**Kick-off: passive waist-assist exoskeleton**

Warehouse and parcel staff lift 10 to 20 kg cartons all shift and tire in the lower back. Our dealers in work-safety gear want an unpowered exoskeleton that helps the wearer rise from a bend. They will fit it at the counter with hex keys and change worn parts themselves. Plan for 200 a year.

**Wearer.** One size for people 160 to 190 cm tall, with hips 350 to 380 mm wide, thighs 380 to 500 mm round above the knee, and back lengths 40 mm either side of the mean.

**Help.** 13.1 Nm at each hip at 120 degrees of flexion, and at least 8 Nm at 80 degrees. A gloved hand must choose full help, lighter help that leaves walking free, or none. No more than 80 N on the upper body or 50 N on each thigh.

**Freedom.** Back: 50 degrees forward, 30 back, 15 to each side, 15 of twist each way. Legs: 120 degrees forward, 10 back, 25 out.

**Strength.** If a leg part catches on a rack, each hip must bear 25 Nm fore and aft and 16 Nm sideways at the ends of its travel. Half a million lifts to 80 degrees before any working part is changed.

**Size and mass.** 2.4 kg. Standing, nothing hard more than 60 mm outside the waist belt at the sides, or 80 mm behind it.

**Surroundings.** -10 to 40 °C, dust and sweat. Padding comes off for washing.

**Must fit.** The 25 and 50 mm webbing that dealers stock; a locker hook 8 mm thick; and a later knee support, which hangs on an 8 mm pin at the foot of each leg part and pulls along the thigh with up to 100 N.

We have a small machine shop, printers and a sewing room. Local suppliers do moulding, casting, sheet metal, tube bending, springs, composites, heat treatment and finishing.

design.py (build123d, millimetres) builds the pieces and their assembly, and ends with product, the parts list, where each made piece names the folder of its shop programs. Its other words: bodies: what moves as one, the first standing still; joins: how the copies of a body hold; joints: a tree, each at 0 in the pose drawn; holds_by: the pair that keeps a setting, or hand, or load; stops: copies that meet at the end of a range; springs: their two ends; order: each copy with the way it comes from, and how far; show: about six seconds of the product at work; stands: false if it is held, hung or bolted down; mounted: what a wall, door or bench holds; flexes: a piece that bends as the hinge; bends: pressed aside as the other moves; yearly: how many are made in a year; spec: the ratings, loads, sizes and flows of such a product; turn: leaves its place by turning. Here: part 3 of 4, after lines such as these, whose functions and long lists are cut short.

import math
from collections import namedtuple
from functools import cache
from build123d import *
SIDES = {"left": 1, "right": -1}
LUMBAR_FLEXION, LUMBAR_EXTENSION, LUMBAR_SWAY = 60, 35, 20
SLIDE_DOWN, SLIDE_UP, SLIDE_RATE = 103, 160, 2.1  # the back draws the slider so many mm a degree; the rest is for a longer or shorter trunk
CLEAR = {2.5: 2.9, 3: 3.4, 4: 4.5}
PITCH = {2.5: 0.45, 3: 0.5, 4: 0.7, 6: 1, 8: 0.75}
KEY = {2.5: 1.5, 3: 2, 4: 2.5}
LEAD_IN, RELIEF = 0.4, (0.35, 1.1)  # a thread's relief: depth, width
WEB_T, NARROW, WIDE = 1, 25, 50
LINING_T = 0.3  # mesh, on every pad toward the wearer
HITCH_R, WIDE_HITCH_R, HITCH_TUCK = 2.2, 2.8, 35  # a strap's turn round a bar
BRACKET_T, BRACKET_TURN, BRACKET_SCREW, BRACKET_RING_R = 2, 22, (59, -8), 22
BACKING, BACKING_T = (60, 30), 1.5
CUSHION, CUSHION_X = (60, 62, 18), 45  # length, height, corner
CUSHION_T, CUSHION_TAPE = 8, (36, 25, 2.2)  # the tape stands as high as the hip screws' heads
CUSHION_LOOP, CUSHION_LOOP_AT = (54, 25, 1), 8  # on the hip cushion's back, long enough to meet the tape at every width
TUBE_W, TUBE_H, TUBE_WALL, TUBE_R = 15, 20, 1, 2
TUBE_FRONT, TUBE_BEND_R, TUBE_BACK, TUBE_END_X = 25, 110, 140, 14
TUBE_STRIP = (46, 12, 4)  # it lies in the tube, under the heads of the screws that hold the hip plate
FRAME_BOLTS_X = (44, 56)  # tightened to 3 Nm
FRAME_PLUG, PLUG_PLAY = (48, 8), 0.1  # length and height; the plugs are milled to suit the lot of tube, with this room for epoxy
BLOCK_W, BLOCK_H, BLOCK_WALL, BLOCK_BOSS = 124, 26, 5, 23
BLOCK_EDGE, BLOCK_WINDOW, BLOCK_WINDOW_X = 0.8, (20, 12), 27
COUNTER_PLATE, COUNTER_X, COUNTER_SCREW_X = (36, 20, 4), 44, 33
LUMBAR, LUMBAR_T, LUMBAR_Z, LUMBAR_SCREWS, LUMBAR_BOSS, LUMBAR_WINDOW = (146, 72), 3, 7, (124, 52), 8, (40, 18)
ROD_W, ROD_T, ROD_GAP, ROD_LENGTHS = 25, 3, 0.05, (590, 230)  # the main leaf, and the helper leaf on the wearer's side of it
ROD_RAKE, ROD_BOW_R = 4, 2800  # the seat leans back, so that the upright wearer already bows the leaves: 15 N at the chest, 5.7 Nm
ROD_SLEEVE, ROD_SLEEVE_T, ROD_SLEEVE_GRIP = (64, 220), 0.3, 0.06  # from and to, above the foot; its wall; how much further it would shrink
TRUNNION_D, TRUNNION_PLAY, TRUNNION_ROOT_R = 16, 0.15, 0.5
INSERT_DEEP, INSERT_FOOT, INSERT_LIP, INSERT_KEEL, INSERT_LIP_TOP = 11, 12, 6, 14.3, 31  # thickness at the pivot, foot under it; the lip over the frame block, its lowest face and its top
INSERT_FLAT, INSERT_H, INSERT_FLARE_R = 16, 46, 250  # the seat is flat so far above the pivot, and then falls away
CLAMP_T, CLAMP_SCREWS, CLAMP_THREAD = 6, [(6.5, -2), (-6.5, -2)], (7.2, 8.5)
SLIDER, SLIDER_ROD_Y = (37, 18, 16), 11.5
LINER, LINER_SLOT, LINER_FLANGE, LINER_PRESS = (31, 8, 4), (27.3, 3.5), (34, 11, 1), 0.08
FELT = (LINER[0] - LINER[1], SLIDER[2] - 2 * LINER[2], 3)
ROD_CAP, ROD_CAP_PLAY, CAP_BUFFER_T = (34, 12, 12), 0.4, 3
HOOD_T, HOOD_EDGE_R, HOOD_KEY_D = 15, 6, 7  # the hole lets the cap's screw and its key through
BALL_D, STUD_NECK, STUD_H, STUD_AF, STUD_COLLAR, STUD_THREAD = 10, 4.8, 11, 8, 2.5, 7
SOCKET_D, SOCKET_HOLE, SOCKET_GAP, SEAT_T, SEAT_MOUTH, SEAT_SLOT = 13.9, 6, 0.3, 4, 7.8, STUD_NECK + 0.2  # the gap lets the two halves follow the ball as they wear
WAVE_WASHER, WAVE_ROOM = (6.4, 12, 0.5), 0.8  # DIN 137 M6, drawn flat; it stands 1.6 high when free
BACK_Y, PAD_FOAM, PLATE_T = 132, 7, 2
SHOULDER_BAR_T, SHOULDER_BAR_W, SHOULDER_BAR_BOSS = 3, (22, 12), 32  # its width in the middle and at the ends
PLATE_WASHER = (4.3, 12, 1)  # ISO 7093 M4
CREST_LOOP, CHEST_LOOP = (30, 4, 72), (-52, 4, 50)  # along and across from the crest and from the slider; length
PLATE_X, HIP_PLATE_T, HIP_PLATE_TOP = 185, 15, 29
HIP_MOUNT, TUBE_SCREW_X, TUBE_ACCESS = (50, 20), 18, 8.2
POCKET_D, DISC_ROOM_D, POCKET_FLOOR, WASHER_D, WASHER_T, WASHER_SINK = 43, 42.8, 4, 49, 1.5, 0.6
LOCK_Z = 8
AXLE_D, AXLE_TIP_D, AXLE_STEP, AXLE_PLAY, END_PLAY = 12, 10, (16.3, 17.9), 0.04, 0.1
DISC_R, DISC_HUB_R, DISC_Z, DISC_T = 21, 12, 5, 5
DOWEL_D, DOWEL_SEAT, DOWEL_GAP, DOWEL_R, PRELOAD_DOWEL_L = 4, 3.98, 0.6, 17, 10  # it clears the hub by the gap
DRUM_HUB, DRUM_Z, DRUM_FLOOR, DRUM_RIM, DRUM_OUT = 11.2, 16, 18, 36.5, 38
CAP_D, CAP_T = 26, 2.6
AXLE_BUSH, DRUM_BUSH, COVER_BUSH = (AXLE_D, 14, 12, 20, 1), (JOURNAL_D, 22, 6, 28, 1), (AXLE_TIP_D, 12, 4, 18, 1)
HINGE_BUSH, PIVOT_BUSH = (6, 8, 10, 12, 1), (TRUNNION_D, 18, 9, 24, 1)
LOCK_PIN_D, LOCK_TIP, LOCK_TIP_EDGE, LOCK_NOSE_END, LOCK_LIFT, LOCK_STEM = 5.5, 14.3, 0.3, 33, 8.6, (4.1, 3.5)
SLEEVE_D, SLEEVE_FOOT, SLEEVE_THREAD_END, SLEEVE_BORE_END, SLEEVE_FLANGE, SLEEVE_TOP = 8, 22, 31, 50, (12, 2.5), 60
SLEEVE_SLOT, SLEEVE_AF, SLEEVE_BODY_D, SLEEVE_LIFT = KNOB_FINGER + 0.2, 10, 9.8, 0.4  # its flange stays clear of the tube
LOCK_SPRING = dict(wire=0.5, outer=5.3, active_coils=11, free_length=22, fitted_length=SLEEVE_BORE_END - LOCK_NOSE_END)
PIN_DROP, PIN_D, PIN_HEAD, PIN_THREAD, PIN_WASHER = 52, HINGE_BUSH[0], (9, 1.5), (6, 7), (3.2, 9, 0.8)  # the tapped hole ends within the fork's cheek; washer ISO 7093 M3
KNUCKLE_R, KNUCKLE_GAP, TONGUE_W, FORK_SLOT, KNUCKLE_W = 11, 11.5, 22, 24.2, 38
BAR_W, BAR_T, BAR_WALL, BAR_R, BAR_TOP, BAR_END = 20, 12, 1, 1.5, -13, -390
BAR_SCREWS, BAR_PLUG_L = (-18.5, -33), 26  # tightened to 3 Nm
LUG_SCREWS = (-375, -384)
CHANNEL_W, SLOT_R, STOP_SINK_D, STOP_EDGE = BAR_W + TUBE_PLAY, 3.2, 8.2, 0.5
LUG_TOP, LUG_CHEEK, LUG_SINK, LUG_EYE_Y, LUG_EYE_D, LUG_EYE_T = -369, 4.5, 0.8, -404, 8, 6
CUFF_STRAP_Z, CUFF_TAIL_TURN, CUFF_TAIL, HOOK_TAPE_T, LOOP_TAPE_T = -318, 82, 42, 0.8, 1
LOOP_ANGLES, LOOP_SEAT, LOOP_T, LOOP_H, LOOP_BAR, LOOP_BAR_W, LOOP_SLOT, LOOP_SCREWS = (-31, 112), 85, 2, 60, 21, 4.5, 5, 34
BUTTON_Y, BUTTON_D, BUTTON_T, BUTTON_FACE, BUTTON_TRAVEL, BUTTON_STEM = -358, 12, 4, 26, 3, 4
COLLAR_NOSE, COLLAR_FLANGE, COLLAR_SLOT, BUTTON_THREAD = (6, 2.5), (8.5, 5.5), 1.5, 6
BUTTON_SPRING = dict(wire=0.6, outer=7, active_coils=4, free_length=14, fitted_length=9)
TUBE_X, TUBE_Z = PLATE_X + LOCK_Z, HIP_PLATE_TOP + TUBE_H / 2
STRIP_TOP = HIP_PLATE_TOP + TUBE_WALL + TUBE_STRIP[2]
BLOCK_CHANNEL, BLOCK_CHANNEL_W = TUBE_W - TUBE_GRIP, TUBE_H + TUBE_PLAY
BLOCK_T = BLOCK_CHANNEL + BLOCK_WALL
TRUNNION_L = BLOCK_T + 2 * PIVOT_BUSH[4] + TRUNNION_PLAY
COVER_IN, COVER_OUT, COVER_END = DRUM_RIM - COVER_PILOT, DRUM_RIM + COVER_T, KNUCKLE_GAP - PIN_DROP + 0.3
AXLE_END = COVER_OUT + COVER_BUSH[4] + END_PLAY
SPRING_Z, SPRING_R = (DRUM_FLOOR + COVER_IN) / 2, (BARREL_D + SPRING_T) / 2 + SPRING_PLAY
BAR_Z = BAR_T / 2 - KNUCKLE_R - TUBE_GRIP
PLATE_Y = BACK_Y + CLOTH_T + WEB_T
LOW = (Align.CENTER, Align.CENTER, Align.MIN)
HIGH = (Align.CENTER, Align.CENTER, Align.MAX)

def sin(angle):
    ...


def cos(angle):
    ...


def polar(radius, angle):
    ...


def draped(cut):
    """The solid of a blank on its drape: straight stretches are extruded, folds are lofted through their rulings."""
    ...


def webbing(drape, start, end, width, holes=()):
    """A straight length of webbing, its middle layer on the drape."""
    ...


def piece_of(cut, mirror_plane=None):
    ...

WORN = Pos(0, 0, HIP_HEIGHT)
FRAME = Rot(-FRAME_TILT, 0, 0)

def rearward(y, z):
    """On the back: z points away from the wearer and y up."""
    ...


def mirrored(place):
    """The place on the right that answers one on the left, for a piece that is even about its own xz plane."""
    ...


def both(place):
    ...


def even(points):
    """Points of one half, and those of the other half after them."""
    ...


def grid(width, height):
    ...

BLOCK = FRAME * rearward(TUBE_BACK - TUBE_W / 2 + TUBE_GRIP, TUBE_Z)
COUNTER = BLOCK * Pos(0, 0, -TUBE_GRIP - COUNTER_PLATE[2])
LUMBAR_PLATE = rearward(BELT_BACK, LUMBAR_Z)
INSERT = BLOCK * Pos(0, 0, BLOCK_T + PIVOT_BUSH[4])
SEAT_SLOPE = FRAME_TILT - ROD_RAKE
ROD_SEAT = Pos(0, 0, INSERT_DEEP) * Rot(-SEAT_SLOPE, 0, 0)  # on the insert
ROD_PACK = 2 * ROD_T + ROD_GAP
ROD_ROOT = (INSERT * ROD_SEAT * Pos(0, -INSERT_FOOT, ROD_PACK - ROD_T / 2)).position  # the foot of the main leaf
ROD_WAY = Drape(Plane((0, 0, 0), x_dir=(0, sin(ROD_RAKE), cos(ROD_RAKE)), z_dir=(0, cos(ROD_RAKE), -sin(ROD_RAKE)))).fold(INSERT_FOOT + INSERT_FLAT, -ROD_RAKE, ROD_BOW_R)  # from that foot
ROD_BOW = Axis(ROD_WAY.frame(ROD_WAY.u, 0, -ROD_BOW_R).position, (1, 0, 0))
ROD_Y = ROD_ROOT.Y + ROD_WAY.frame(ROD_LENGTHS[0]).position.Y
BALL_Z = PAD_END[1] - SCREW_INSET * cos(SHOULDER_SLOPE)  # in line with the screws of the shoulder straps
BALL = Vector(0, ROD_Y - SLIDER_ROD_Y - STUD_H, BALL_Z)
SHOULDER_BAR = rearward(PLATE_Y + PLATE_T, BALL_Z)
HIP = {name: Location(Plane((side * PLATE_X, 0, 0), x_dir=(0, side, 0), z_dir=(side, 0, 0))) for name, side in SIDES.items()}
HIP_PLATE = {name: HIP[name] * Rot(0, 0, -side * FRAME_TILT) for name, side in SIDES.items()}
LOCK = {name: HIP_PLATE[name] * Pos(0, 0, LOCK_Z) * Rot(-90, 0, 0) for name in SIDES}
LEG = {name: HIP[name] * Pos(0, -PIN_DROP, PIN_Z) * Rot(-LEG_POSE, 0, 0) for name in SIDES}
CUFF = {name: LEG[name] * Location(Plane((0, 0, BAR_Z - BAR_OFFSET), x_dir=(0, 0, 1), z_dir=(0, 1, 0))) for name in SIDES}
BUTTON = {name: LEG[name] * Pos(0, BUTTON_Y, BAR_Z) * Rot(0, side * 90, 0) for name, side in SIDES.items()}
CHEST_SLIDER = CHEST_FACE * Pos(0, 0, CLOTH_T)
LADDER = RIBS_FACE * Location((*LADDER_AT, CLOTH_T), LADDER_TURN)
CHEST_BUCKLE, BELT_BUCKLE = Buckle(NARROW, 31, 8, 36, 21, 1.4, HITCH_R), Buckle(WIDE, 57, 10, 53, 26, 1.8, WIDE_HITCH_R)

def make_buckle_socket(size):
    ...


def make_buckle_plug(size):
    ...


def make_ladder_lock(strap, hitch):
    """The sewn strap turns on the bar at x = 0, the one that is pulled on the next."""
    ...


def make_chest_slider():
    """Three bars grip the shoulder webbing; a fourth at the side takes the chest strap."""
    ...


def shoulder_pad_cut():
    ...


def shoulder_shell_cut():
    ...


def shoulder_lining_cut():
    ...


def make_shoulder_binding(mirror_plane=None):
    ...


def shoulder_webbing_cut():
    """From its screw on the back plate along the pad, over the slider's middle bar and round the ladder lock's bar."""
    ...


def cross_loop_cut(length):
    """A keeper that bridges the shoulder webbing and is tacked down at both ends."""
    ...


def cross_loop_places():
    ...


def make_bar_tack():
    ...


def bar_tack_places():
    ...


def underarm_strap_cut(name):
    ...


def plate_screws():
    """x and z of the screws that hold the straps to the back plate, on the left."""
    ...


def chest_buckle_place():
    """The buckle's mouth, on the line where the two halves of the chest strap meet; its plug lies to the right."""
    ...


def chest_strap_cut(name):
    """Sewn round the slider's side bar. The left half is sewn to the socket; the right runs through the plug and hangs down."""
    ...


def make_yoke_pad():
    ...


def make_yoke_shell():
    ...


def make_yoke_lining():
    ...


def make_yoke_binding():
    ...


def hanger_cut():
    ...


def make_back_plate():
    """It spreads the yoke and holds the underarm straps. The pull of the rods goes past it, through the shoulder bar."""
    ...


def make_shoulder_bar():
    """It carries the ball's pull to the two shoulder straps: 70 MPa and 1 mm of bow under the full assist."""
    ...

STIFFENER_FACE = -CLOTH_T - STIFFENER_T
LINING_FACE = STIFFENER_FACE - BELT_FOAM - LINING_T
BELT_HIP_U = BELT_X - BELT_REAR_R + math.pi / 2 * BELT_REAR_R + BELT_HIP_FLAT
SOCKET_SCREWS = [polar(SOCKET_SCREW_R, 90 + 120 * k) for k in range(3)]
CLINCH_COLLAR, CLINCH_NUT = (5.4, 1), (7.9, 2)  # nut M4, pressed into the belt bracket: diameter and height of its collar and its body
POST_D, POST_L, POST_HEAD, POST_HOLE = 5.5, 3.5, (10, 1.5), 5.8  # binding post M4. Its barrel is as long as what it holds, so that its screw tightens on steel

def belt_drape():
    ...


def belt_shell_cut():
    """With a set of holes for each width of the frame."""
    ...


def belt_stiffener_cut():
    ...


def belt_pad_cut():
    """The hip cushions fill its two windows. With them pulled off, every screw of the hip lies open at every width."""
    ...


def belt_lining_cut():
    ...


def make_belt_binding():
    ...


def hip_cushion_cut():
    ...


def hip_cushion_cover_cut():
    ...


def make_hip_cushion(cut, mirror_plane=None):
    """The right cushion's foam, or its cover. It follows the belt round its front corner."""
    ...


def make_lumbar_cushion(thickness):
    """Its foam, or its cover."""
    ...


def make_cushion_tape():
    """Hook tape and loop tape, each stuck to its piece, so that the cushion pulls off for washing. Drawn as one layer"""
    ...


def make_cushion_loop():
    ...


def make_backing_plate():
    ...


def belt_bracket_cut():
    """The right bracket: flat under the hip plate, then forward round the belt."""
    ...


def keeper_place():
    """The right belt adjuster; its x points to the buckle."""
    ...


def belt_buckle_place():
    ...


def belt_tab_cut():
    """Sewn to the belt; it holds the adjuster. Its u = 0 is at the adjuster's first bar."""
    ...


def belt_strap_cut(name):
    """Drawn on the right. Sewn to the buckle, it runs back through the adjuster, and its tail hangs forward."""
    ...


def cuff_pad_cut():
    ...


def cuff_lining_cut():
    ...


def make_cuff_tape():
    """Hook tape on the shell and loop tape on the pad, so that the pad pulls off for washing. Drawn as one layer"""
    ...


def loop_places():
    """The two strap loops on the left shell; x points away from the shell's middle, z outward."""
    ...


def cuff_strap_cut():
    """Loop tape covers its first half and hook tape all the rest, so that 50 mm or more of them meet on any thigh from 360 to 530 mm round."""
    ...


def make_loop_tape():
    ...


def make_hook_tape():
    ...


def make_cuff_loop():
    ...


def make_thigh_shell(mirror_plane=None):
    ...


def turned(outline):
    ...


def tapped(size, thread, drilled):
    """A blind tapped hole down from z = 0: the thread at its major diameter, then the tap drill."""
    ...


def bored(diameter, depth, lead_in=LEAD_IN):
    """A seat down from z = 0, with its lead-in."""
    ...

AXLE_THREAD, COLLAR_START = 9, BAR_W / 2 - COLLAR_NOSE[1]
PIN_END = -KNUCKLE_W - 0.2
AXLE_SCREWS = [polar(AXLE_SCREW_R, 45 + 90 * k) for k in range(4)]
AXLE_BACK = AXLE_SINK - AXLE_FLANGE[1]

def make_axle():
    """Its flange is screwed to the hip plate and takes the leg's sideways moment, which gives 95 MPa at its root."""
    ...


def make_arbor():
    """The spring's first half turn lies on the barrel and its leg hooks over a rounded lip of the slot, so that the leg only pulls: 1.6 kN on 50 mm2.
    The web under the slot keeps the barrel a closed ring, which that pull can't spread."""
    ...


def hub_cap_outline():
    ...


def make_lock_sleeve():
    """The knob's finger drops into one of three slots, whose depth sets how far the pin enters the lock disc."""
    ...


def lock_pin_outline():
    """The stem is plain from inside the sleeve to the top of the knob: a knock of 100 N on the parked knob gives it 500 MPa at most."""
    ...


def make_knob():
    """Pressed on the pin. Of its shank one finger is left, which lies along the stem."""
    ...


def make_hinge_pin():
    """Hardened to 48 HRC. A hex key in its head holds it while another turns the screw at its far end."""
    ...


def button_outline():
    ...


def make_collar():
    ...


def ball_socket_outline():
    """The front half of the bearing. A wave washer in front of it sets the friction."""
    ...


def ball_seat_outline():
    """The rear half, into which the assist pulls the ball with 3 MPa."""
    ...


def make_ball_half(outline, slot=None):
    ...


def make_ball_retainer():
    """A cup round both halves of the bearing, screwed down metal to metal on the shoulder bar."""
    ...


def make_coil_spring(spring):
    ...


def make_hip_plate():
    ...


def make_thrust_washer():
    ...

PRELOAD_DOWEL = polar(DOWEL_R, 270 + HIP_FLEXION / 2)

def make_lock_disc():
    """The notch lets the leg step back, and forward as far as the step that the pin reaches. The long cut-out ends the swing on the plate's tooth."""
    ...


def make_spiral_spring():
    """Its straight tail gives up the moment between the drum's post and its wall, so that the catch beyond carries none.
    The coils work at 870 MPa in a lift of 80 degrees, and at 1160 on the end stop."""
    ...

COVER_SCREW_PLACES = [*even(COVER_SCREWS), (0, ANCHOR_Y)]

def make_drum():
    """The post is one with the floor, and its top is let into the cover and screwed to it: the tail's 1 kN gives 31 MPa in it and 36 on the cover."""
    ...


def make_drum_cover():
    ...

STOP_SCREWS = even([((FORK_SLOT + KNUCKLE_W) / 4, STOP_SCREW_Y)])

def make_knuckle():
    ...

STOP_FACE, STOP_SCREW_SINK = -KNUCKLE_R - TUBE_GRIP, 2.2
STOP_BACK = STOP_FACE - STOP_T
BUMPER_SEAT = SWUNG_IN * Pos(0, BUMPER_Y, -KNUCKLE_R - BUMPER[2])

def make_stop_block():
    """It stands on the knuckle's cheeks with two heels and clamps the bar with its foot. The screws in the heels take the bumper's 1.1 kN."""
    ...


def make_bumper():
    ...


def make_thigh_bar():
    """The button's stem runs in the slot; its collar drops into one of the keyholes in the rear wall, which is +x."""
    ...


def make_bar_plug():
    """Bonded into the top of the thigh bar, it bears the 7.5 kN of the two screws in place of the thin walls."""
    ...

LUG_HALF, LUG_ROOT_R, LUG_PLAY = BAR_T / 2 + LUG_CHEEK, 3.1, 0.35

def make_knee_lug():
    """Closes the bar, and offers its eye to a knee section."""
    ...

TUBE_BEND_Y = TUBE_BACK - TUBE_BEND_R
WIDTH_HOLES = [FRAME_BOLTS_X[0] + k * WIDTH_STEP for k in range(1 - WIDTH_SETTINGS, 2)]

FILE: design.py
def make_frame_tube(name):
    """From the hip, where the lock stands at its origin, round to the spine; the right one is fitted turned over. Its row of holes gives 345, 369 or 393 mm between the hips."""
    with BuildPart() as tube:
        with BuildLine() as path:
            side = Line((0, -TUBE_FRONT), (0, TUBE_BEND_Y))
            corner = JernArc(side @ 1, side % 1, TUBE_BEND_R, 90)
            Line(corner @ 1, (TUBE_END_X - TUBE_X, TUBE_BACK))
        with BuildSketch(Plane.XZ.offset(TUBE_FRONT)):
            RectangleRounded(TUBE_W, TUBE_H, TUBE_R)
            RectangleRounded(TUBE_W - 2 * TUBE_WALL, TUBE_H - 2 * TUBE_WALL, TUBE_R - TUBE_WALL, mode=Mode.SUBTRACT)
        sweep(path=path.line)
        Hole(SLEEVE_D / 2 + 0.1)
        with GridLocations(0, 2 * TUBE_SCREW_X, 1, 2):
            Hole(CLEAR[4] / 2)
        with Locations((0, 0, SIDES[name] * TUBE_H / 2)):  # the lock sleeve and the screws' heads pass the upper wall
            Cylinder(SLEEVE_BODY_D / 2 + 0.1, TUBE_H, mode=Mode.SUBTRACT)
            with GridLocations(0, 2 * TUBE_SCREW_X, 1, 2):
                Cylinder(TUBE_ACCESS / 2, TUBE_H, mode=Mode.SUBTRACT)
        with Locations(*[Pos(x - TUBE_X, TUBE_BACK) * Rot(90, 0, 0) for x in WIDTH_HOLES]):
            Cylinder(CLEAR[4] / 2, 2 * TUBE_W, mode=Mode.SUBTRACT)
    return tube.part


def make_frame_plug():
    """Bonded into the tube's inner end behind all its holes, it bears the 7.5 kN of the two bolts at every width. Its x counts from the spine."""
    with BuildPart() as plug:
        with Locations((TUBE_END_X + FRAME_PLUG[0] / 2, 0)):
            Box(*FRAME_PLUG, TUBE_W - 2 * TUBE_WALL - PLUG_PLAY)
        chamfer(plug.edges().filter_by(Plane.XY), LEAD_IN)
        with Locations(*[(x, 0) for x in WIDTH_HOLES]):
            Hole(CLEAR[4] / 2)
    return plug.part


def make_tube_strip():
    """It clamps the tube's lower wall to the hip plate from side wall to side wall."""
    with BuildPart() as strip:
        with BuildSketch(Plane.YZ):
            RectangleRounded(*TUBE_STRIP[1:], TUBE_R - TUBE_WALL)
        extrude(amount=TUBE_STRIP[0] / 2, both=True)
        Hole(SLEEVE_D / 2 + 0.1)
        with GridLocations(2 * TUBE_SCREW_X, 0, 2, 1):
            Hole(CLEAR[4] / 2)
    return strip.part


FRAME_BOLTS = even([(x, 0) for x in FRAME_BOLTS_X])

def make_frame_block():
    """A channel for each tube, and between them the boss in which the spine rocks sideways."""
    with BuildPart() as block:
        Box(BLOCK_W, BLOCK_H, BLOCK_T, align=LOW)
        chamfer(block.faces().sort_by(Axis.Z)[-1].edges(), BLOCK_EDGE)
        with BuildSketch():
            with GridLocations(BLOCK_W + BLOCK_BOSS, 0, 2, 1):
                RectangleRounded(BLOCK_W, BLOCK_CHANNEL_W, SLOT_R)
        extrude(amount=BLOCK_CHANNEL, mode=Mode.SUBTRACT)
        with BuildSketch():
            with GridLocations(2 * BLOCK_WINDOW_X, 0, 2, 1):
                SlotOverall(*BLOCK_WINDOW)
        extrude(amount=BLOCK_T, mode=Mode.SUBTRACT)
        with Locations(*FRAME_BOLTS):
            Hole(CLEAR[4] / 2)
        with Locations((0, 0, BLOCK_T), Rot(180, 0, 0)):
            add(bored(PIVOT_BUSH[1], BLOCK_T / 2), mode=Mode.SUBTRACT)
    return block.part


def make_counter_plate():
    """The front jaw of the tube's clamp, on which the nuts bear. Its x counts from the spine."""
    with BuildPart() as plate:
        with BuildSketch():
            with Locations((COUNTER_X, 0)):
                RectangleRounded(*COUNTER_PLATE[:2], 3)
        extrude(amount=COUNTER_PLATE[2])
        with Locations(*[(x, 0) for x in FRAME_BOLTS_X]):
            Hole(CLEAR[4] / 2)
        with Locations((COUNTER_SCREW_X, 0, COUNTER_PLATE[2])):
            CounterSinkHole(CLEAR[4] / 2, 1.12 * 4, counter_sink_angle=90)
    return plate.part


def make_rod_clamp():
    with BuildPart() as clamp:
        with BuildSketch():
            RectangleRounded(ROD_W, 2 * INSERT_FOOT, 3)
            with Locations(*CLAMP_SCREWS):
                Circle(CLEAR[4] / 2, mode=Mode.SUBTRACT)
        extrude(amount=CLAMP_T)
    return clamp.part


def make_rod_insert():
    """It rocks in the frame block on its trunnion, until a flank of its lip meets the block. The flared seat lets the rods bow without a kink."""
    def on_seat(y, z=0):
        at = (ROD_SEAT * Pos(0, y, z)).position
        return at.Y, at.Z

    def flank(x):
        return (BLOCK_H / 2 + x * sin(LUMBAR_SWAY)) / cos(LUMBAR_SWAY)

    foot, top = on_seat(-INSERT_FOOT / cos(SEAT_SLOPE)), on_seat(INSERT_H, -(INSERT_H - INSERT_FLAT) ** 2 / (2 * INSERT_FLARE_R))
    keel = (INSERT_KEEL * cos(LUMBAR_SWAY) - BLOCK_H / 2) / sin(LUMBAR_SWAY)
    with BuildPart() as insert:
        with BuildSketch(Plane.YZ):
            with BuildLine():
                Polyline(top, (top[0], -INSERT_LIP), (foot[0], -INSERT_LIP), foot, on_seat(INSERT_FLAT))
                TangentArc(on_seat(INSERT_FLAT), top, tangent=polar(1, -SEAT_SLOPE))
            make_face()
        extrude(amount=ROD_W / 2, both=True)
        with BuildSketch():  # all but the lip stays behind the block
            Polygon(*even([(ROD_W, -ROD_W), (ROD_W, flank(ROD_W)), (keel, INSERT_KEEL)]), align=None)
            with Locations((0, INSERT_LIP_TOP)):
                Rectangle(2 * ROD_W, INSERT_H, align=(Align.CENTER, Align.MIN))
        extrude(amount=-INSERT_LIP, mode=Mode.SUBTRACT)
        Cylinder((TRUNNION_D - AXLE_PLAY) / 2, TRUNNION_L, align=HIGH)
        root, end = [insert.edges().filter_by(GeomType.CIRCLE).filter_by(Plane.XY).sort_by(Axis.Z)[k] for k in (-1, 0)]
        chamfer(end, LEAD_IN)
        fillet(root, TRUNNION_ROOT_R)
        with Locations(Pos(0, 0, -TRUNNION_L) * Rot(180, 0, 0)):
            add(tapped(4, AXLE_THREAD, AXLE_THREAD + 3), mode=Mode.SUBTRACT)
        with Locations(ROD_SEAT), Locations(*CLAMP_SCREWS):
            add(tapped(4, *CLAMP_THREAD), mode=Mode.SUBTRACT)
    return insert.part


def make_rod_cap():
    """An end stop of the slider. The upper one is screwed through the main leaf, so that the slider comes off."""
    with BuildPart() as cap:
        with BuildSketch():
            SlotOverall(*ROD_CAP[:2])
            Rectangle(ROD_W + ROD_CAP_PLAY, ROD_T + ROD_CAP_PLAY, mode=Mode.SUBTRACT)
        extrude(amount=ROD_CAP[2] / 2, both=True)
        chamfer([edge for end in (0, -1) for edge in cap.faces().sort_by(Axis.Z)[end].outer_wire().edges()], 0.6)
        with Locations(Rot(90, 0, 0)):
            Hole(CLEAR[3] / 2)
            Cylinder(2, ROD_CAP[1], align=LOW, mode=Mode.SUBTRACT)  # for a heat-set insert M3
    return cap.part


def make_spine_hood():
    """Flat layers of foam, glued up round the upper cap and the main leaf's end. Drawn as one piece"""
    width, deep, height = ROD_CAP
    leaf = ROD_ROOT.Z + ROD_WAY.frame(ROD_LENGTHS[0]).position.Z - CAP_Z[1] + ROD_CAP_PLAY
    with BuildPart() as hood:
        with BuildSketch(Plane.XY.offset(-height / 2)):
            SlotOverall(width + 2 * HOOD_T, deep + 2 * HOOD_T)
        extrude(amount=height / 2 + leaf + HOOD_T)
        fillet(hood.faces().sort_by(Axis.Z)[-1].edges(), HOOD_EDGE_R)
        with BuildSketch(Plane.XY.offset(-height / 2)):
            SlotOverall(width, deep)
        extrude(amount=height, mode=Mode.SUBTRACT)
        with BuildSketch():
            Rectangle(ROD_W + ROD_CAP_PLAY, ROD_T + ROD_CAP_PLAY)
        extrude(amount=leaf, mode=Mode.SUBTRACT)
        with Locations(Rot(-90, 0, 0)):
            Cylinder(HOOD_KEY_D / 2, deep + HOOD_T, align=LOW, mode=Mode.SUBTRACT)
    return hood.part


def make_cap_buffer():
    with BuildPart() as buffer:
        with BuildSketch():
            SlotOverall(*ROD_CAP[:2])
            Rectangle(ROD_W + ROD_CAP_PLAY, ROD_T + ROD_CAP_PLAY, mode=Mode.SUBTRACT)
        extrude(amount=CAP_BUFFER_T / 2, both=True)
    return buffer.part


def make_spine_slider():
    width, deep, height = SLIDER
    back = deep - SLIDER_ROD_Y
    with BuildPart() as slider:
        with BuildSketch() as outline:
            Polygon(*even([(7, -SLIDER_ROD_Y), (width / 2, -back + 1), (width / 2, back)]), align=None)
            fillet(outline.vertices(), 4)
            SlotOverall(*LINER[:2], mode=Mode.SUBTRACT)
        extrude(amount=height / 2, both=True)
        chamfer([edge for end in (0, -1) for edge in slider.faces().sort_by(Axis.Z)[end].inner_wires()[0].edges()], LEAD_IN)
        with Locations(Rot(90, 0, 0)):
            Cylinder(6 / 2, SLIDER_ROD_Y, align=LOW, mode=Mode.SUBTRACT)
    return slider.part


def make_slider_bush():
    """One at each end of the slider. They run on the main leaf alone, with room for its bow."""
    with BuildPart() as bush:
        with BuildSketch():
            SlotOverall(*LINER_FLANGE[:2])
        extrude(amount=LINER_FLANGE[2])
        with BuildSketch():
            SlotOverall(LINER[0] + LINER_PRESS, LINER[1] + LINER_PRESS)
        extrude(amount=-LINER[2])
        with BuildSketch():
            SlotOverall(*LINER_SLOT)
        extrude(amount=LINER[2], both=True, mode=Mode.SUBTRACT)
    return bush.part


def make_slider_felt():
    """One on each face of the leaf, between the bushes. Squeezed by a sixth, they wipe it and drag with about 8 N, so that the harness, which weighs 4 N, stays at its wearer's height."""
    with BuildPart() as felt:
        Box(*FELT, align=LOW)
    return felt.part


def make_lumbar_plate():
    """It hangs on the counter plates, outside the clamp, and only keeps the nuts from turning."""
    seat = Plane(LUMBAR_PLATE.inverse() * COUNTER)
    with BuildPart() as plate:
        with BuildSketch(seat):  # a wedge under each counter plate
            with GridLocations(2 * COUNTER_X, 0, 2, 1):
                RectangleRounded(*COUNTER_PLATE[:2], 3)
        extrude(amount=20, dir=(0, 0, -1))
        split(bisect_by=Plane.XY)
        with BuildSketch():
            RectangleRounded(*LUMBAR, 12)
            with GridLocations(35, 49, 3, 2):
                SlotOverall(29, 12, mode=Mode.SUBTRACT)
            SlotOverall(*LUMBAR_WINDOW, mode=Mode.SUBTRACT)
        extrude(amount=LUMBAR_T)
        with Locations(*grid(*LUMBAR_SCREWS)):
            Cone(7.5, 5.5, LUMBAR_BOSS, align=LOW)
            Hole(5 / 2)  # for heat-set inserts M4
        with BuildSketch(seat):
            with GridLocations(2 * COUNTER_SCREW_X, 0, 2, 1):
                Circle(5 / 2)
            with Locations(*FRAME_BOLTS):
                RegularPolygon(3.65, 6, major_radius=False)
        extrude(amount=-20, mode=Mode.SUBTRACT)
    return plate.part


# ---------------------------------------------------------------- Standard parts
def with_key(head, size, top):
    with BuildPart() as screw:
        add(head)
        with BuildSketch(Plane.XY.offset(top)):
            RegularPolygon(KEY[size] / 2, 6, major_radius=False)
        extrude(amount=-0.35 * size, mode=Mode.SUBTRACT)
    return screw.part


def make_button_screw(size, length):  # ISO 7380
    with BuildPart() as screw:
        with BuildSketch(Plane.XZ):
            with BuildLine():
                Polyline((0.39 * size, 0.55 * size), (0, 0.55 * size), (0, -length), (0.38 * size, -length), (size / 2, 0.12 * size - length), (size / 2, 0), (0.95 * size, 0), (0.95 * size, 0.08 * size))
                ThreePointArc((0.95 * size, 0.08 * size), (0.72 * size, 0.37 * size), (0.39 * size, 0.55 * size))
            make_face()
        revolve(axis=Axis.Z)
    return with_key(screw.part, size, 0.55 * size)


def make_countersunk_screw(size, length):  # ISO 10642
    return with_key(turned([(0, -length), (0.4 * size, -length), (size / 2, 0.1 * size - length), (size / 2, -0.62 * size), (1.12 * size, 0), (0, 0)]), size, 0)


def make_lock_nut():  # ISO 10511 M4
    with BuildPart() as nut:
        with BuildSketch():
            RegularPolygon(3.5, 6, major_radius=False)
        extrude(amount=3.2)
        Cylinder(3.2, 5, align=LOW)
        Hole(4 / 2)
    return nut.part


def make_ring(bore, outside, low, high):
    return turned([(bore / 2, low), (outside / 2, low), (outside / 2, high), (bore / 2, high)])


def make_dowel(length):  # ISO 8734
    with BuildPart() as dowel:
        add(turned([(0, 0), (DOWEL_D / 2 - 0.17, 0), (DOWEL_D / 2, 0.63), (DOWEL_D / 2, length), (0, length)]))
        fillet(dowel.edges().sort_by(Axis.Z)[-1], 0.08 * DOWEL_D)
    return dowel.part


def make_flanged_bush(bore, seat, length, flange, thick):
    return turned([(bore / 2, thick - length), (seat / 2 - 0.3, thick - length), (seat / 2, thick + 0.6 - length), (seat / 2, 0), (flange / 2, 0), (flange / 2, thick), (bore / 2 + 0.3, thick), (bore / 2, thick - 0.3)])


def make_binding_post():
    return turned([(2, -POST_L), (POST_D / 2, -POST_L), (POST_D / 2, 0), (POST_HEAD[0] / 2, 0), (POST_HEAD[0] / 2 - 0.5, POST_HEAD[1]), (2, POST_HEAD[1])])


def make_clinch_nut():
    """Its collar is pressed into the sheet below z = 0."""
    (collar, deep), (body, height) = CLINCH_COLLAR, CLINCH_NUT
    return turned([(2, -deep), (collar / 2, -deep), (collar / 2, 0), (body / 2, 0), (body / 2, height), (2, height)])


def make_ball_stud():  # DIN 71803 form C with its thread cut short, the ball at the origin
    with BuildPart() as stud:
        Sphere(BALL_D / 2)
        Cylinder(STUD_NECK / 2, STUD_H, align=LOW)
        with BuildSketch(Plane.XY.offset(STUD_H)):
            RegularPolygon(STUD_AF / 2, 6, major_radius=False)
        extrude(amount=-STUD_COLLAR)
        with Locations((0, 0, STUD_H)):
            Cylinder(6 / 2, STUD_THREAD, align=LOW)
    return stud.part


HELPER_Y = ROD_T - ROD_PACK
BUFFER_Z, CAP_Z = [[BALL_Z + side * (SLIDER[2] / 2 + LINER_FLANGE[2] + travel + more) for side, travel in ((-1, SLIDE_DOWN), (1, SLIDE_UP))] for more in (CAP_BUFFER_T / 2, CAP_BUFFER_T + ROD_CAP[2] / 2)]


def make_spine_rods():
    """A leaf spring of two strips that slide on each other. They are straight as bought, and drawn bowed by their preload.
    It passes 21 Nm at 20 degrees of lumbar flexion and 29 at most, with 780 MPa at 60 degrees. Listed as one piece"""
    holes = [(INSERT_FOOT + y, x, CLEAR[4]) for x, y in CLAMP_SCREWS] + [(ROD_WAY.flat_of(Pos(0, 0, CAP_Z[1] - ROD_ROOT.Z)).X, 0, CLEAR[3])]
    leaves = [draped(webbing(ROD_WAY, 0, length, ROD_W, holes)._replace(low=y - ROD_T / 2, high=y + ROD_T / 2)) for y, length in zip((0, HELPER_Y), ROD_LENGTHS)]
    with BuildPart() as rods:
        add(leaves)
    return rods.part


def make_rod_sleeve():
    """It keeps the leaves together, and the splinters of a damaged one from the wearer."""
    with BuildPart() as sleeve:
        with BuildSketch(Plane(ROD_WAY.frame(ROD_SLEEVE[0], 0, HELPER_Y / 2) * Rot(0, 90, 0))):
            RectangleRounded(ROD_PACK + 2 * ROD_SLEEVE_T, ROD_W + 2 * ROD_SLEEVE_T, ROD_SLEEVE_T)
            Rectangle(ROD_PACK - ROD_SLEEVE_GRIP, ROD_W - ROD_SLEEVE_GRIP, mode=Mode.SUBTRACT)
        revolve(axis=ROD_BOW, revolution_arc=math.degrees((ROD_SLEEVE[1] - ROD_SLEEVE[0]) / ROD_BOW_R))
    return sleeve.part


# ---------------------------------------------------------------- Where the copies stand; the left comes first
TURN_OVER = Rot(180, 0, 0)
HANDED = {"left": Rot(0, 180, 0), "right": Location()}
CUFF_BAND = {"left": CUFF["left"] * Pos(0, 0, CUFF_STRAP_Z), "right": CUFF["right"] * Pos(0, 0, CUFF_STRAP_Z) * TURN_OVER}
LOOPS = [Pos(0, 0, -CUFF_STRAP_Z) * place for place in loop_places()]
LOOP_HOLES = [place * Pos(0, side * LOOP_SCREWS / 2) for place in LOOPS for side in (1, -1)]
DISC = {name: HIP[name] * Pos(0, 0, DISC_Z + DISC_T / 2) * HANDED[name] for name in SIDES}
SPIRAL = {name: HIP[name] * Pos(0, 0, SPRING_Z) * HANDED[name] for name in SIDES}
BAR = {"left": LEG["left"] * Pos(0, 0, BAR_Z), "right": LEG["right"] * Pos(0, 0, BAR_Z) * Rot(0, 180, 0)}
HINGE_PIN = {name: LEG[name] * Rot(0, -side * 90, 0) * Pos(0, 0, KNUCKLE_W / 2) for name, side in SIDES.items()}
TUBE = {"left": FRAME * Pos(TUBE_X, 0, TUBE_Z), "right": FRAME * Pos(-TUBE_X, 0, TUBE_Z) * Rot(0, 180, 0)}
BRACKET_HOLE = {name: belt_drape().frame(-side * (BELT_HIP_U + BRACKET_SCREW[0]), BRACKET_SCREW[1]) for name, side in SIDES.items()}
SLIDER_AT = Pos(0, ROD_Y, BALL_Z)
CAP_SCREW = rearward(ROD_Y, CAP_Z[1])
COUNTERS = [Location(), Rot(0, 0, 180)]
BACKING_FACE = STIFFENER_FACE - BRACKET_T - BACKING_T
CUSHION_SEATS = [*(HIP_PLATE[name] * Pos(0, 0, BACKING_FACE) * TURN_OVER for name in SIDES), *(LUMBAR_PLATE * Pos(-side * CUSHION_X, 0, LINING_FACE) * TURN_OVER for side in SIDES.values())]


def pair(frames, *places):
    """Each of these places in the left frame, then in the right."""
    return [WORN * frames[name] * place for name in SIDES for place in places or [Location()]]


def worn(frame, *places):
    return [WORN * frame * place for place in places]


def placed(piece, places):
    return [place * piece for place in places]


if __name__ == "__main__":
    post, m4x12 = make_binding_post(), make_button_screw(4, 12)
    foams, covers = [worn(Location(), *[seat * Pos(0, 0, CUSHION_TAPE[2] + height) for seat in CUSHION_SEATS[2:]]) for height in (0, CUSHION_T)]
    assembly = Compound(children=[
        WORN * LUMBAR_PLATE * make_lumbar_plate(),  # Lumbar plate-1
        *placed(make_ring(4, 5, -6, 0), worn(LUMBAR_PLATE, *[Pos(xy) * TURN_OVER for xy in grid(*LUMBAR_SCREWS)]) + worn(COUNTER, *[turn * Pos(COUNTER_SCREW_X, 0) for turn in COUNTERS])),  # Lumbar insert
        *placed(make_counter_plate(), worn(COUNTER, *COUNTERS)),  # Counter plate
        *placed(make_countersunk_screw(4, 8), worn(COUNTER, *[turn * Pos(COUNTER_SCREW_X, 0, COUNTER_PLATE[2]) for turn in COUNTERS])),  # Counter screw
        WORN * TUBE["left"] * make_frame_tube("left"),  # Left frame tube-1
        WORN * TUBE["right"] * make_frame_tube("right"),  # Right frame tube-1
        *placed(make_frame_plug(), worn(FRAME * rearward(TUBE_BACK, TUBE_Z), *COUNTERS[::-1])),  # Frame plug
        WORN * BLOCK * make_frame_block(),  # Frame block-1
        *placed(make_button_screw(4, 30), worn(BLOCK, *[Pos(*xy, BLOCK_T) for xy in FRAME_BOLTS])),  # Frame bolt
        *placed(make_lock_nut(), worn(COUNTER, *[Pos(xy) * TURN_OVER for xy in FRAME_BOLTS])),  # Frame nut
        *placed(make_flanged_bush(*PIVOT_BUSH), worn(BLOCK, Pos(0, 0, BLOCK_T), TURN_OVER)),  # Pivot bush

        WORN * piece_of(belt_pad_cut()),  # Belt pad-1
        WORN * piece_of(belt_lining_cut()),  # Belt lining-1
        WORN * piece_of(belt_stiffener_cut()),  # Belt stiffener-1
        WORN * piece_of(belt_shell_cut()),  # Belt shell-1
        WORN * make_belt_binding(),  # Belt binding-1
        *placed(make_cushion_tape(), worn(Location(), *CUSHION_SEATS)),  # Cushion tape
        *placed(make_cushion_loop(), worn(Location(), *both(belt_drape().frame(-BELT_HIP_U - CUSHION_LOOP_AT, 0, hip_cushion_cut().high)))),  # Cushion loop
        WORN * make_hip_cushion(hip_cushion_cut(), Plane.YZ),  # Left hip cushion-1
        WORN * make_hip_cushion(hip_cushion_cut()),  # Right hip cushion-1
        WORN * make_hip_cushion(hip_cushion_cover_cut(), Plane.YZ),  # Left hip cushion cover-1
        WORN * make_hip_cushion(hip_cushion_cover_cut()),  # Right hip cushion cover-1
        *placed(make_lumbar_cushion(CUSHION_T), foams),  # Lumbar cushion
        *placed(make_lumbar_cushion(LINING_T), covers),  # Lumbar cushion cover
        *placed(make_button_screw(4, 8), worn(LUMBAR_PLATE, *[Pos(*xy, STIFFENER_FACE) * TURN_OVER for xy in grid(*LUMBAR_SCREWS)])),  # Lumbar screw
        *placed(make_backing_plate(), pair(HIP_PLATE, Pos(0, 0, BACKING_FACE))),  # Backing plate
        *placed(m4x12, pair(HIP_PLATE, *[Pos(*xy, BACKING_FACE) * TURN_OVER for xy in grid(*HIP_MOUNT)])),  # Hip screw
        WORN * piece_of(belt_bracket_cut(), Plane.YZ),  # Left belt bracket-1
        WORN * piece_of(belt_bracket_cut()),  # Right belt bracket-1
        *placed(make_clinch_nut(), pair(BRACKET_HOLE, Pos(0, 0, BRACKET_T))),  # Bracket nut
        *placed(make_button_screw(4, 6), pair(BRACKET_HOLE, Pos(0, 0, STIFFENER_FACE - 0.12) * TURN_OVER)),  # Bracket screw
        *placed(piece_of(belt_tab_cut()), worn(Location(), *both(keeper_place())[::-1])),  # Belt tab
        *placed(make_ladder_lock(WIDE, WIDE_HITCH_R), worn(Location(), *both(keeper_place())[::-1])),  # Belt adjuster
        WORN * piece_of(belt_strap_cut("left"), Plane.YZ),  # Left belt strap-1
        WORN * piece_of(belt_strap_cut("right")),  # Right belt strap-1
        WORN * belt_buckle_place() * make_buckle_socket(BELT_BUCKLE),  # Belt buckle socket-1
        WORN * belt_buckle_place() * make_buckle_plug(BELT_BUCKLE),  # Belt buckle plug-1

        *placed(make_hip_plate(), pair(HIP_PLATE)),  # Hip plate
        *placed(make_tube_strip(), pair(LOCK, Pos(0, 0, STRIP_TOP - TUBE_STRIP[2] / 2))),  # Tube strip
        *placed(m4x12, pair(LOCK, *[Pos(side * TUBE_SCREW_X, 0, STRIP_TOP) for side in (1, -1)])),  # Tube screw
        *placed(make_axle(), pair(HIP_PLATE)),  # Hip axle
        *placed(make_countersunk_screw(3, 6), pair(HIP_PLATE, *[Pos(*xy, AXLE_BACK) * TURN_OVER for xy in AXLE_SCREWS])),  # Axle screw
        *placed(make_thrust_washer(), pair(HIP_PLATE, Pos(0, 0, HIP_PLATE_T - WASHER_SINK))),  # Thrust washer
        *placed(turned(hub_cap_outline()), pair(HIP, Pos(0, 0, AXLE_END)) + worn(INSERT, TURN_OVER * Pos(0, 0, TRUNNION_L))),  # Hub cap
        *placed(make_countersunk_screw(4, 10), pair(HIP, Pos(0, 0, AXLE_END + CAP_T)) + worn(INSERT, TURN_OVER * Pos(0, 0, TRUNNION_L + CAP_T))),  # Hub screw
        *placed(make_lock_sleeve(), pair(LOCK)),  # Lock sleeve
        *placed(turned(lock_pin_outline()), pair(LOCK)),  # Lock pin
        *placed(make_coil_spring(LOCK_SPRING), pair(LOCK, Pos(0, 0, LOCK_NOSE_END))),  # Lock spring
        *placed(make_knob(), pair(LOCK)),  # Assist knob

        *placed(make_arbor(), pair(HIP)),  # Spring arbor
        *placed(make_flanged_bush(*AXLE_BUSH), pair(HIP, Pos(0, 0, DISC_Z) * TURN_OVER)),  # Axle bush
        *placed(make_lock_disc(), pair(DISC)),  # Lock disc
        *placed(make_dowel(PRELOAD_DOWEL_L), [WORN * HIP[name] * Pos(-side * PRELOAD_DOWEL[0], PRELOAD_DOWEL[1], DISC_Z + PRELOAD_DOWEL_L) * TURN_OVER for name, side in SIDES.items()]),  # Preload dowel
        *placed(make_flanged_bush(*DRUM_BUSH), pair(HIP, Pos(0, 0, DRUM_HUB) * TURN_OVER)),  # Drum bush
        *placed(make_flanged_bush(*COVER_BUSH), pair(HIP, Pos(0, 0, COVER_OUT))),  # Cover bush
        *placed(make_spiral_spring(), pair(SPIRAL)),  # Spiral spring
        *placed(make_drum(), pair(HIP)),  # Spring drum
        *placed(make_drum_cover(), pair(HIP)),  # Drum cover
        *placed(make_countersunk_screw(2.5, 8), pair(HIP, *[Pos(*xy, COVER_OUT) for xy in COVER_SCREW_PLACES])),  # Cover screw
        *placed(make_flanged_bush(*HINGE_BUSH), pair(LEG, *[Rot(0, turn, 0) * Pos(0, 0, TONGUE_W / 2) for turn in (90, -90)])),  # Hinge bush

        *placed(make_knuckle(), pair(LEG)),  # Knuckle
        *placed(make_hinge_pin(), pair(HINGE_PIN)),  # Hinge pin
        *placed(make_ring(*PIN_WASHER[:2], -PIN_WASHER[2], 0), pair(HINGE_PIN, Pos(0, 0, PIN_END))),  # Hinge washer
        *placed(make_button_screw(3, 6), pair(HINGE_PIN, Pos(0, 0, PIN_END - PIN_WASHER[2]) * TURN_OVER)),  # Hinge screw
        *placed(make_stop_block(), pair(LEG)),  # Stop block
        *placed(make_bumper(), pair(LEG, BUMPER_SEAT)),  # Bumper
        *placed(make_button_screw(3, 16), pair(LEG, *[Pos(*xy, STOP_BACK) * TURN_OVER for xy in STOP_SCREWS])),  # Stop screw
        *placed(make_button_screw(4, 25), pair(LEG, *[Pos(0, y, STOP_BACK + STOP_SCREW_SINK) * TURN_OVER for y in BAR_SCREWS])),  # Bar screw
        *placed(make_thigh_bar(), pair(BAR)),  # Thigh bar
        *placed(make_bar_plug(), pair(BAR)),  # Bar plug
        *placed(make_knee_lug(), pair(LEG, Pos(0, 0, BAR_Z))),  # Knee lug
        *placed(make_button_screw(4, 20), pair(LEG, *[Pos(0, y, BAR_Z + LUG_HALF - LUG_SINK) for y in LUG_SCREWS])),  # Lug screw

        WORN * CUFF["left"] * make_thigh_shell(),  # Left thigh shell-1
        WORN * CUFF["right"] * make_thigh_shell(Plane.XZ),  # Right thigh shell-1
        WORN * CUFF["left"] * piece_of(cuff_pad_cut()),  # Left cuff pad-1
        WORN * CUFF["right"] * piece_of(cuff_pad_cut(), Plane.XZ),  # Right cuff pad-1
        WORN * CUFF["left"] * piece_of(cuff_lining_cut()),  # Left cuff lining-1
        WORN * CUFF["right"] * piece_of(cuff_lining_cut(), Plane.XZ),  # Right cuff lining-1
        *placed(make_cuff_tape(), pair(CUFF)),  # Cuff tape
        *placed(make_cuff_loop(), pair(CUFF_BAND, *LOOPS)),  # Cuff loop
        *placed(make_ring(3, 4, -4, 0), pair(CUFF_BAND, *LOOP_HOLES)),  # Cuff insert
        *placed(make_button_screw(3, 6), pair(CUFF_BAND, *[place * Pos(0, 0, LOOP_T) for place in LOOP_HOLES])),  # Loop screw
        *placed(piece_of(cuff_strap_cut()), pair(CUFF_BAND)),  # Cuff strap
        *placed(make_hook_tape(), pair(CUFF_BAND)),  # Hook tape
        *placed(make_loop_tape(), pair(CUFF_BAND)),  # Loop tape
        *placed(turned(button_outline()), pair(BUTTON)),  # Cuff button
        *placed(make_collar(), pair(BUTTON)),  # Button collar
        *placed(make_coil_spring(BUTTON_SPRING), pair(BUTTON, Pos(0, 0, BUTTON_T - BUTTON_FACE))),  # Button spring

        WORN * INSERT * make_rod_insert(),  # Rod insert-1
        WORN * INSERT * ROD_SEAT * Pos(0, 0, ROD_PACK) * make_rod_clamp(),  # Rod clamp-1
        *placed(make_button_screw(4, 18), worn(INSERT * ROD_SEAT, *[Pos(*xy, ROD_PACK + CLAMP_T) for xy in CLAMP_SCREWS])),  # Clamp screw
        WORN * Pos(ROD_ROOT) * make_spine_rods(),  # Spine rods-1
        WORN * Pos(ROD_ROOT) * make_rod_sleeve(),  # Rod sleeve-1
        *placed(make_rod_cap(), worn(Location(), *[Pos(0, ROD_Y, z) for z in CAP_Z])),  # Rod cap
        *placed(make_cap_buffer(), worn(Location(), *[Pos(0, ROD_Y, z) for z in BUFFER_Z])),  # Cap buffer
        WORN * CAP_SCREW * TURN_OVER * Pos(0, 0, ROD_CAP[1] / 2) * make_ring(3, 4, -4, 0),  # Cap insert-1
        WORN * CAP_SCREW * Pos(0, 0, ROD_CAP[1] / 2) * make_button_screw(3, 12),  # Cap screw-1
        WORN * Pos(0, ROD_Y, CAP_Z[1]) * make_spine_hood(),  # Spine hood-1
        WORN * SLIDER_AT * make_spine_slider(),  # Spine slider-1
        *placed(make_slider_bush(), worn(SLIDER_AT, *[Rot(turn, 0, 0) * Pos(0, 0, SLIDER[2] / 2) for turn in (0, 180)])),  # Slider bush
        *placed(make_slider_felt(), worn(SLIDER_AT, *[Rot(turn, 0, 0) * Pos(0, 0, -LINER[1] / 2) for turn in (90, -90)])),  # Slider felt
        WORN * rearward(BALL.Y, BALL_Z) * make_ball_stud(),  # Ball stud-1

        WORN * rearward(BALL.Y, BALL_Z) * make_ball_half(ball_socket_outline()),  # Ball socket-1

        WORN * rearward(BALL.Y, BALL_Z) * make_ball_half(ball_seat_outline(), SEAT_SLOT),  # Ball seat-1
        WORN * rearward(BALL.Y, BALL_Z) * make_ball_retainer(),  # Ball retainer-1
        WORN * SHOULDER_BAR * Pos(0, 0, SHOULDER_BAR_T + (WAVE_ROOM - WAVE_WASHER[2]) / 2) * make_ring(*WAVE_WASHER[:2], 0, WAVE_WASHER[2]),  # Socket spring washer-1
        WORN * SHOULDER_BAR * make_shoulder_bar(),  # Shoulder bar-1
        *placed(make_countersunk_screw(3, 8), worn(SHOULDER_BAR, *[Pos(xy) * TURN_OVER for xy in SOCKET_SCREWS])),  # Socket screw
        WORN * rearward(PLATE_Y, 0) * make_back_plate(),  # Back plate-1
        *placed(post, worn(rearward(BACK_Y, 0), *[Pos(xy) * TURN_OVER for xy in even(plate_screws())])),  # Plate post
        *placed(make_button_screw(4, 8), worn(rearward(PLATE_Y + PLATE_T + SHOULDER_BAR_T, 0), *[Pos(xy) for xy in even(plate_screws()[:1])])),  # Shoulder screw
        *placed(make_ring(*PLATE_WASHER[:2], 0, PLATE_WASHER[2]), worn(rearward(PLATE_Y + PLATE_T, 0), *[Pos(xy) for xy in even(plate_screws()[1:])])),  # Plate washer
        *placed(make_button_screw(4, 6), worn(rearward(PLATE_Y + PLATE_T + PLATE_WASHER[2], 0), *[Pos(xy) for xy in even(plate_screws()[1:])])),  # Plate screw
        WORN * rearward(BACK_Y, 0) * make_yoke_pad(),  # Yoke pad-1
        WORN * rearward(BACK_Y, 0) * make_yoke_shell(),  # Yoke shell-1
        WORN * rearward(BACK_Y, 0) * make_yoke_lining(),  # Yoke lining-1
        WORN * rearward(BACK_Y, 0) * make_yoke_binding(),  # Yoke binding-1
        WORN * piece_of(hanger_cut()),  # Hanging loop-1
        WORN * piece_of(shoulder_pad_cut()),  # Left shoulder pad-1
        WORN * piece_of(shoulder_pad_cut(), Plane.YZ),  # Right shoulder pad-1
        WORN * piece_of(shoulder_shell_cut()),  # Left shoulder shell-1
        WORN * piece_of(shoulder_shell_cut(), Plane.YZ),  # Right shoulder shell-1
        WORN * piece_of(shoulder_lining_cut()),  # Left shoulder lining-1
        WORN * piece_of(shoulder_lining_cut(), Plane.YZ),  # Right shoulder lining-1
        WORN * make_shoulder_binding(),  # Left shoulder binding-1
        WORN * make_shoulder_binding(Plane.YZ),  # Right shoulder binding-1
        WORN * piece_of(shoulder_webbing_cut()),  # Left shoulder webbing-1
        WORN * piece_of(shoulder_webbing_cut(), Plane.YZ),  # Right shoulder webbing-1
        *placed(piece_of(cross_loop_cut(CREST_LOOP[2])), worn(Location(), *both(cross_loop_places()[0]))),  # Crest cross loop
        *placed(piece_of(cross_loop_cut(CHEST_LOOP[2])), worn(Location(), *both(cross_loop_places()[1]))),  # Chest cross loop
        *placed(make_bar_tack(), worn(Location(), *bar_tack_places())),  # Bar tack
        *placed(make_chest_slider(), worn(Location(), CHEST_SLIDER, mirrored(CHEST_SLIDER) * Rot(0, 0, 180))),  # Chest slider
        *placed(make_ladder_lock(NARROW, HITCH_R), worn(Location(), *both(LADDER))),  # Ladder lock
        WORN * piece_of(underarm_strap_cut("left")),  # Left underarm strap-1
        WORN * piece_of(underarm_strap_cut("right"), Plane.YZ),  # Right underarm strap-1
        WORN * piece_of(chest_strap_cut("left")),  # Left chest strap-1
        WORN * piece_of(chest_strap_cut("right"), Plane.YZ),  # Right chest strap-1
        WORN * chest_buckle_place() * make_buckle_socket(CHEST_BUCKLE),  # Chest buckle socket-1
        WORN * chest_buckle_place() * make_buckle_plug(CHEST_BUCKLE),  # Chest buckle plug-1
    ])


# ---------------------------------------------------------------- The product
def point(frame, x=0, y=0, z=0):
    return [round(v, 3) for v in (WORN * frame * Pos(x, y, z)).position]


def way(frame, x=0, y=0, z=0):
    return [round(v, 5) for v in (frame * Pos(x, y, z)).position - frame.position]


def copies(piece, count, first=1):
    return [f"{piece}-{k}" for k in range(first, first + count)]


def on(name, piece, count=1):
    """The copies of a piece that belong to one side."""
    return copies(piece, count, 1 + count * list(SIDES).index(name))


def one(name, piece):
    return on(name, piece)[0]


def own(name, piece):
    """The one copy of a piece that is made for that side."""
    return f"{name.capitalize()} {piece}-1"


def made(material, finish, *names, **more):
    return {name: {"folder": name.lower().replace(" ", "_"), "material": material, "finish": finish, **more} for name in names}


def handed(*pieces):
    return [f"{name.capitalize()} {piece}" for piece in pieces for name in SIDES]


def thread(male, size, start, end):
    return {"male": male, "d": size, "pitch": PITCH[size], "from": start, "to": end}


def plastic_bush(size, grams):
    return {"bought": "flanged plain bush {:g} x {:g} x {:g}, flange {:g}, plastic".format(*size), "material": "filled pa6 with solid lubricant", "finish": "dark grey plastic", "grams": grams}


def hardware(name, grams):
    return {"bought": f"{name}, acetal, black", "material": "pom", "finish": "black plastic", "grams": grams}


def tape(grams):
    return {"bought": "binding tape 32 mm, nylon, black, cut from the roll", "material": "fabric", "finish": CLOTH, "grams": grams}


def hook_tape(kind, grams):
    return {"bought": f"{kind}, black, cut from the roll", "material": "fabric", "finish": CLOTH, "grams": grams}


def dowel(length, grams):
    return {"bought": f"hardened dowel pin {DOWEL_D} m6 x {length}, steel, ISO 8734", "material": "hardened steel, 60 HRC", "finish": "ground steel", "grams": grams}


def screw(name, finish="blackened steel"):
    return {"bought": name, "finish": finish}


def put(names, source=None, travel=None):
    step = {"put": [names] if isinstance(names, str) else names}
    return {**step, "from": source, "travel": travel} if source else step


def threaded(name, how="threaded"):
    """Straps are threaded and then sewn. What is listed as wound, and the hook tape, is laid on and sewn or glued"""
    return {"put": [name], "in_place": how}


def group(name, steps, source, travel):
    return [{"group": name, "steps": steps}, put("@" + name, source, travel)]


CLOTH, ANODISED, PRINTED = "#1b1c1f fabric", "#232427 anodised", "#202124 plastic"
POST = {"bought": f"binding post M4 x {POST_L}, flat head 10, steel", "material": "mild steel S235", "finish": "zinc steel", "grams": 0.9, "threads": [thread(False, 4, [0, 0, -POST_L], [0, 0, POST_HEAD[1]])]}
PIECES = {
    **made("foam", CLOTH, "Belt pad", "Lumbar cushion", "Yoke pad", "Spine hood", *handed("hip cushion", "shoulder pad", "cuff pad")),
    **made("fabric", CLOTH, "Belt shell", "Belt tab", "Yoke shell", "Hanging loop", "Crest cross loop", "Chest cross loop", "Cuff strap",
           "Belt lining", "Yoke lining", "Lumbar cushion cover", *handed("hip cushion cover", "shoulder shell", "shoulder lining", "shoulder webbing", "underarm strap", "chest strap", "belt strap", "cuff lining")),
    **made("PP", "black plastic", "Back plate", "Belt stiffener"),
    **made("ASA", PRINTED, "Lumbar plate", "Rod cap", *handed("thigh shell")),
    **made("acetal (POM)", "black plastic", "Thrust washer", "Ball socket", "Ball seat", "Slider bush"),
    **made("rubber NBR", "black rubber", "Bumper", "Cap buffer"), **made("felt", CLOTH, "Slider felt"),
    **made("aluminium 5052-H32", ANODISED, "Backing plate", *handed("belt bracket")),
    **made("aluminium 6061-T6", ANODISED, *handed("frame tube"), "Tube strip", "Spine slider", "Ball retainer", "Hub cap", "Spring drum", "Drum cover", "Knuckle", "Thigh bar", "Knee lug"),
    **made("aluminium 6061-T6", "aluminium", "Frame plug", "Bar plug"),
    **made("aluminium 7075-T6", ANODISED, "Frame block", "Counter plate", "Rod clamp", "Shoulder bar", "Stop block", "Cuff loop", "Assist knob"),
    **made("aluminium 6061-T6", ANODISED, "Hip plate", threads=[thread(False, SLEEVE_D, [0, HIP_PLATE_TOP, LOCK_Z], [0, DISC_ROOM_D / 2, LOCK_Z])]),
    **made("aluminium 7075-T6", "#4a4a48 anodised", "Hip axle", "Spring arbor", "Rod insert"),
    **made("stainless steel 420", "stainless steel", "Hinge pin"),
    **made("stainless steel 303", "blackened steel", "Lock sleeve", threads=[thread(True, SLEEVE_D, [0, 0, SLEEVE_FOOT], [0, 0, SLEEVE_THREAD_END])]),
    **made("stainless steel 420", "stainless steel", "Lock pin"),
    **made("stainless steel 303", "stainless steel", "Cuff button", threads=[thread(True, 3, [0, 0, COLLAR_START], [0, 0, COLLAR_START + BUTTON_THREAD])]),
    **made("stainless steel 303", "stainless steel", "Button collar", threads=[thread(False, 3, [0, 0, COLLAR_START], [0, 0, BAR_W / 2 + COLLAR_FLANGE[1]])]),
    **made("alloy steel 42CrMo4", "blackened steel", "Lock disc"),
    **made("spring steel", "blackened steel", "Spiral spring"),
    **made("stainless steel 304", "stainless steel", "Lock spring", "Button spring"),
    "Spine rods": {"bought": "two pultruded carbon fibre flat bars {} x {}, cut to {} and {} and drilled".format(ROD_W, ROD_T, *ROD_LENGTHS), "material": "carbon fibre", "finish": "black plastic", "grams": 93},
    "Rod sleeve": {"bought": "heat-shrink sleeve 25, thin wall, black, cut from the roll", "material": "polyolefin plastic", "finish": "black plastic", "grams": 3.3, "flexible": True},
    "Belt binding": tape(20), "Yoke binding": tape(8), "Left shoulder binding": tape(10), "Right shoulder binding": tape(10),
    "Hook tape": hook_tape("hook tape 50 mm, sew-on", 3.6), "Loop tape": hook_tape("loop tape 50 mm, sew-on", 3.1), "Cushion loop": hook_tape("loop tape 25 mm, self-adhesive", 0.5),
    "Cushion tape": hook_tape("hook and loop tape 25 mm, self-adhesive", 0.7), "Cuff tape": hook_tape("hook and loop tape 25 mm, low profile, self-adhesive", 2),
    "Bar tack": {"bought": "bonded nylon sewing thread, tex 70, black", "material": "fabric", "finish": CLOTH, "grams": 0.02},
    "Belt buckle socket": hardware("hip belt buckle with round bars, for 50 mm webbing", 12.2), "Belt buckle plug": hardware("hip belt buckle with round bars, for 50 mm webbing", 10.8),
    "Chest buckle socket": hardware("sternum buckle with round bars, for 25 mm webbing", 3.6), "Chest buckle plug": hardware("sternum buckle with round bars, for 25 mm webbing", 3),
    "Belt adjuster": hardware("ladder lock 50 mm", 5.8), "Ladder lock": hardware("ladder lock 25 mm", 2.7), "Chest slider": hardware("sternum strap slider 25 mm", 4.2),
    "Axle bush": plastic_bush(AXLE_BUSH, 0.95), "Drum bush": plastic_bush(DRUM_BUSH, 0.9), "Cover bush": plastic_bush(COVER_BUSH, 0.4), "Hinge bush": plastic_bush(HINGE_BUSH, 0.4), "Pivot bush": plastic_bush(PIVOT_BUSH, 1),
    "Ball stud": {"bought": f"ball stud DIN 71803 C 10, M6, thread shortened to {STUD_THREAD}", "material": "steel C45", "finish": "zinc steel", "grams": 7, "threads": [thread(True, 6, [0, 0, STUD_H], [0, 0, STUD_H + STUD_THREAD])]},
    "Preload dowel": dowel(PRELOAD_DOWEL_L, 0.99), "Hinge washer": {"bought": "large washer ISO7093 M3, 9 x 0.8, stainless steel", "material": "stainless steel 304", "finish": "stainless steel", "grams": 0.35}, "Socket spring washer": {"bought": "DIN137 M6"},
    "Plate washer": {"bought": "large washer ISO7093 M4, 12 x 1, zinc steel", "material": "mild steel S235", "finish": "zinc steel", "grams": 0.8},
    "Lumbar insert": {"bought": "INSERT M4x6"}, "Cuff insert": {"bought": "INSERT M3x4"}, "Cap insert": {"bought": "INSERT M3x4"}, "Frame nut": {"bought": "ISO10511 M4"}, "Plate post": POST,
    "Bracket nut": {"bought": "self-clinching nut M4, steel, for sheet from 1 mm", "material": "mild steel S235", "finish": "zinc steel", "grams": 0.65, "threads": [thread(False, 4, [0, 0, -CLINCH_COLLAR[1]], [0, 0, CLINCH_NUT[1]])]},
    "Frame bolt": screw("ISO7380 M4x30"), "Tube screw": screw("ISO7380 M4x12"), "Bar screw": screw("ISO7380 M4x25"), "Lug screw": screw("ISO7380 M4x20", "stainless steel"),
    "Hip screw": screw("ISO7380 M4x12"), "Lumbar screw": screw("ISO7380 M4x8"), "Clamp screw": screw("ISO7380 M4x18"), "Plate screw": screw("ISO7380 M4x6"), "Shoulder screw": screw("ISO7380 M4x8"),
    "Bracket screw": screw("ISO7380 M4x6", "stainless steel"), "Hinge screw": screw("ISO7380 M3x6", "stainless steel"), "Loop screw": screw("ISO7380 M3x6"), "Stop screw": screw("ISO7380 M3x16"), "Cap screw": screw("ISO7380 M3x12"),
    "Axle screw": screw("ISO10642 M3x6"), "Counter screw": screw("ISO10642 M4x8"), "Hub screw": screw("ISO10642 M4x10"), "Socket screw": screw("ISO10642 M3x8"), "Cover screw": screw("ISO10642 M2.5x8"),
}
SHOULDER_PIECES = ("shoulder pad", "shoulder shell", "shoulder lining", "shoulder binding", "shoulder webbing", "underarm strap", "chest strap")
RODS, REAR, FRONT, UP, DOWN = "Spine rods-1", [0, 1, 0], [0, -1, 0], [0, 0, 1], [0, 0, -1]
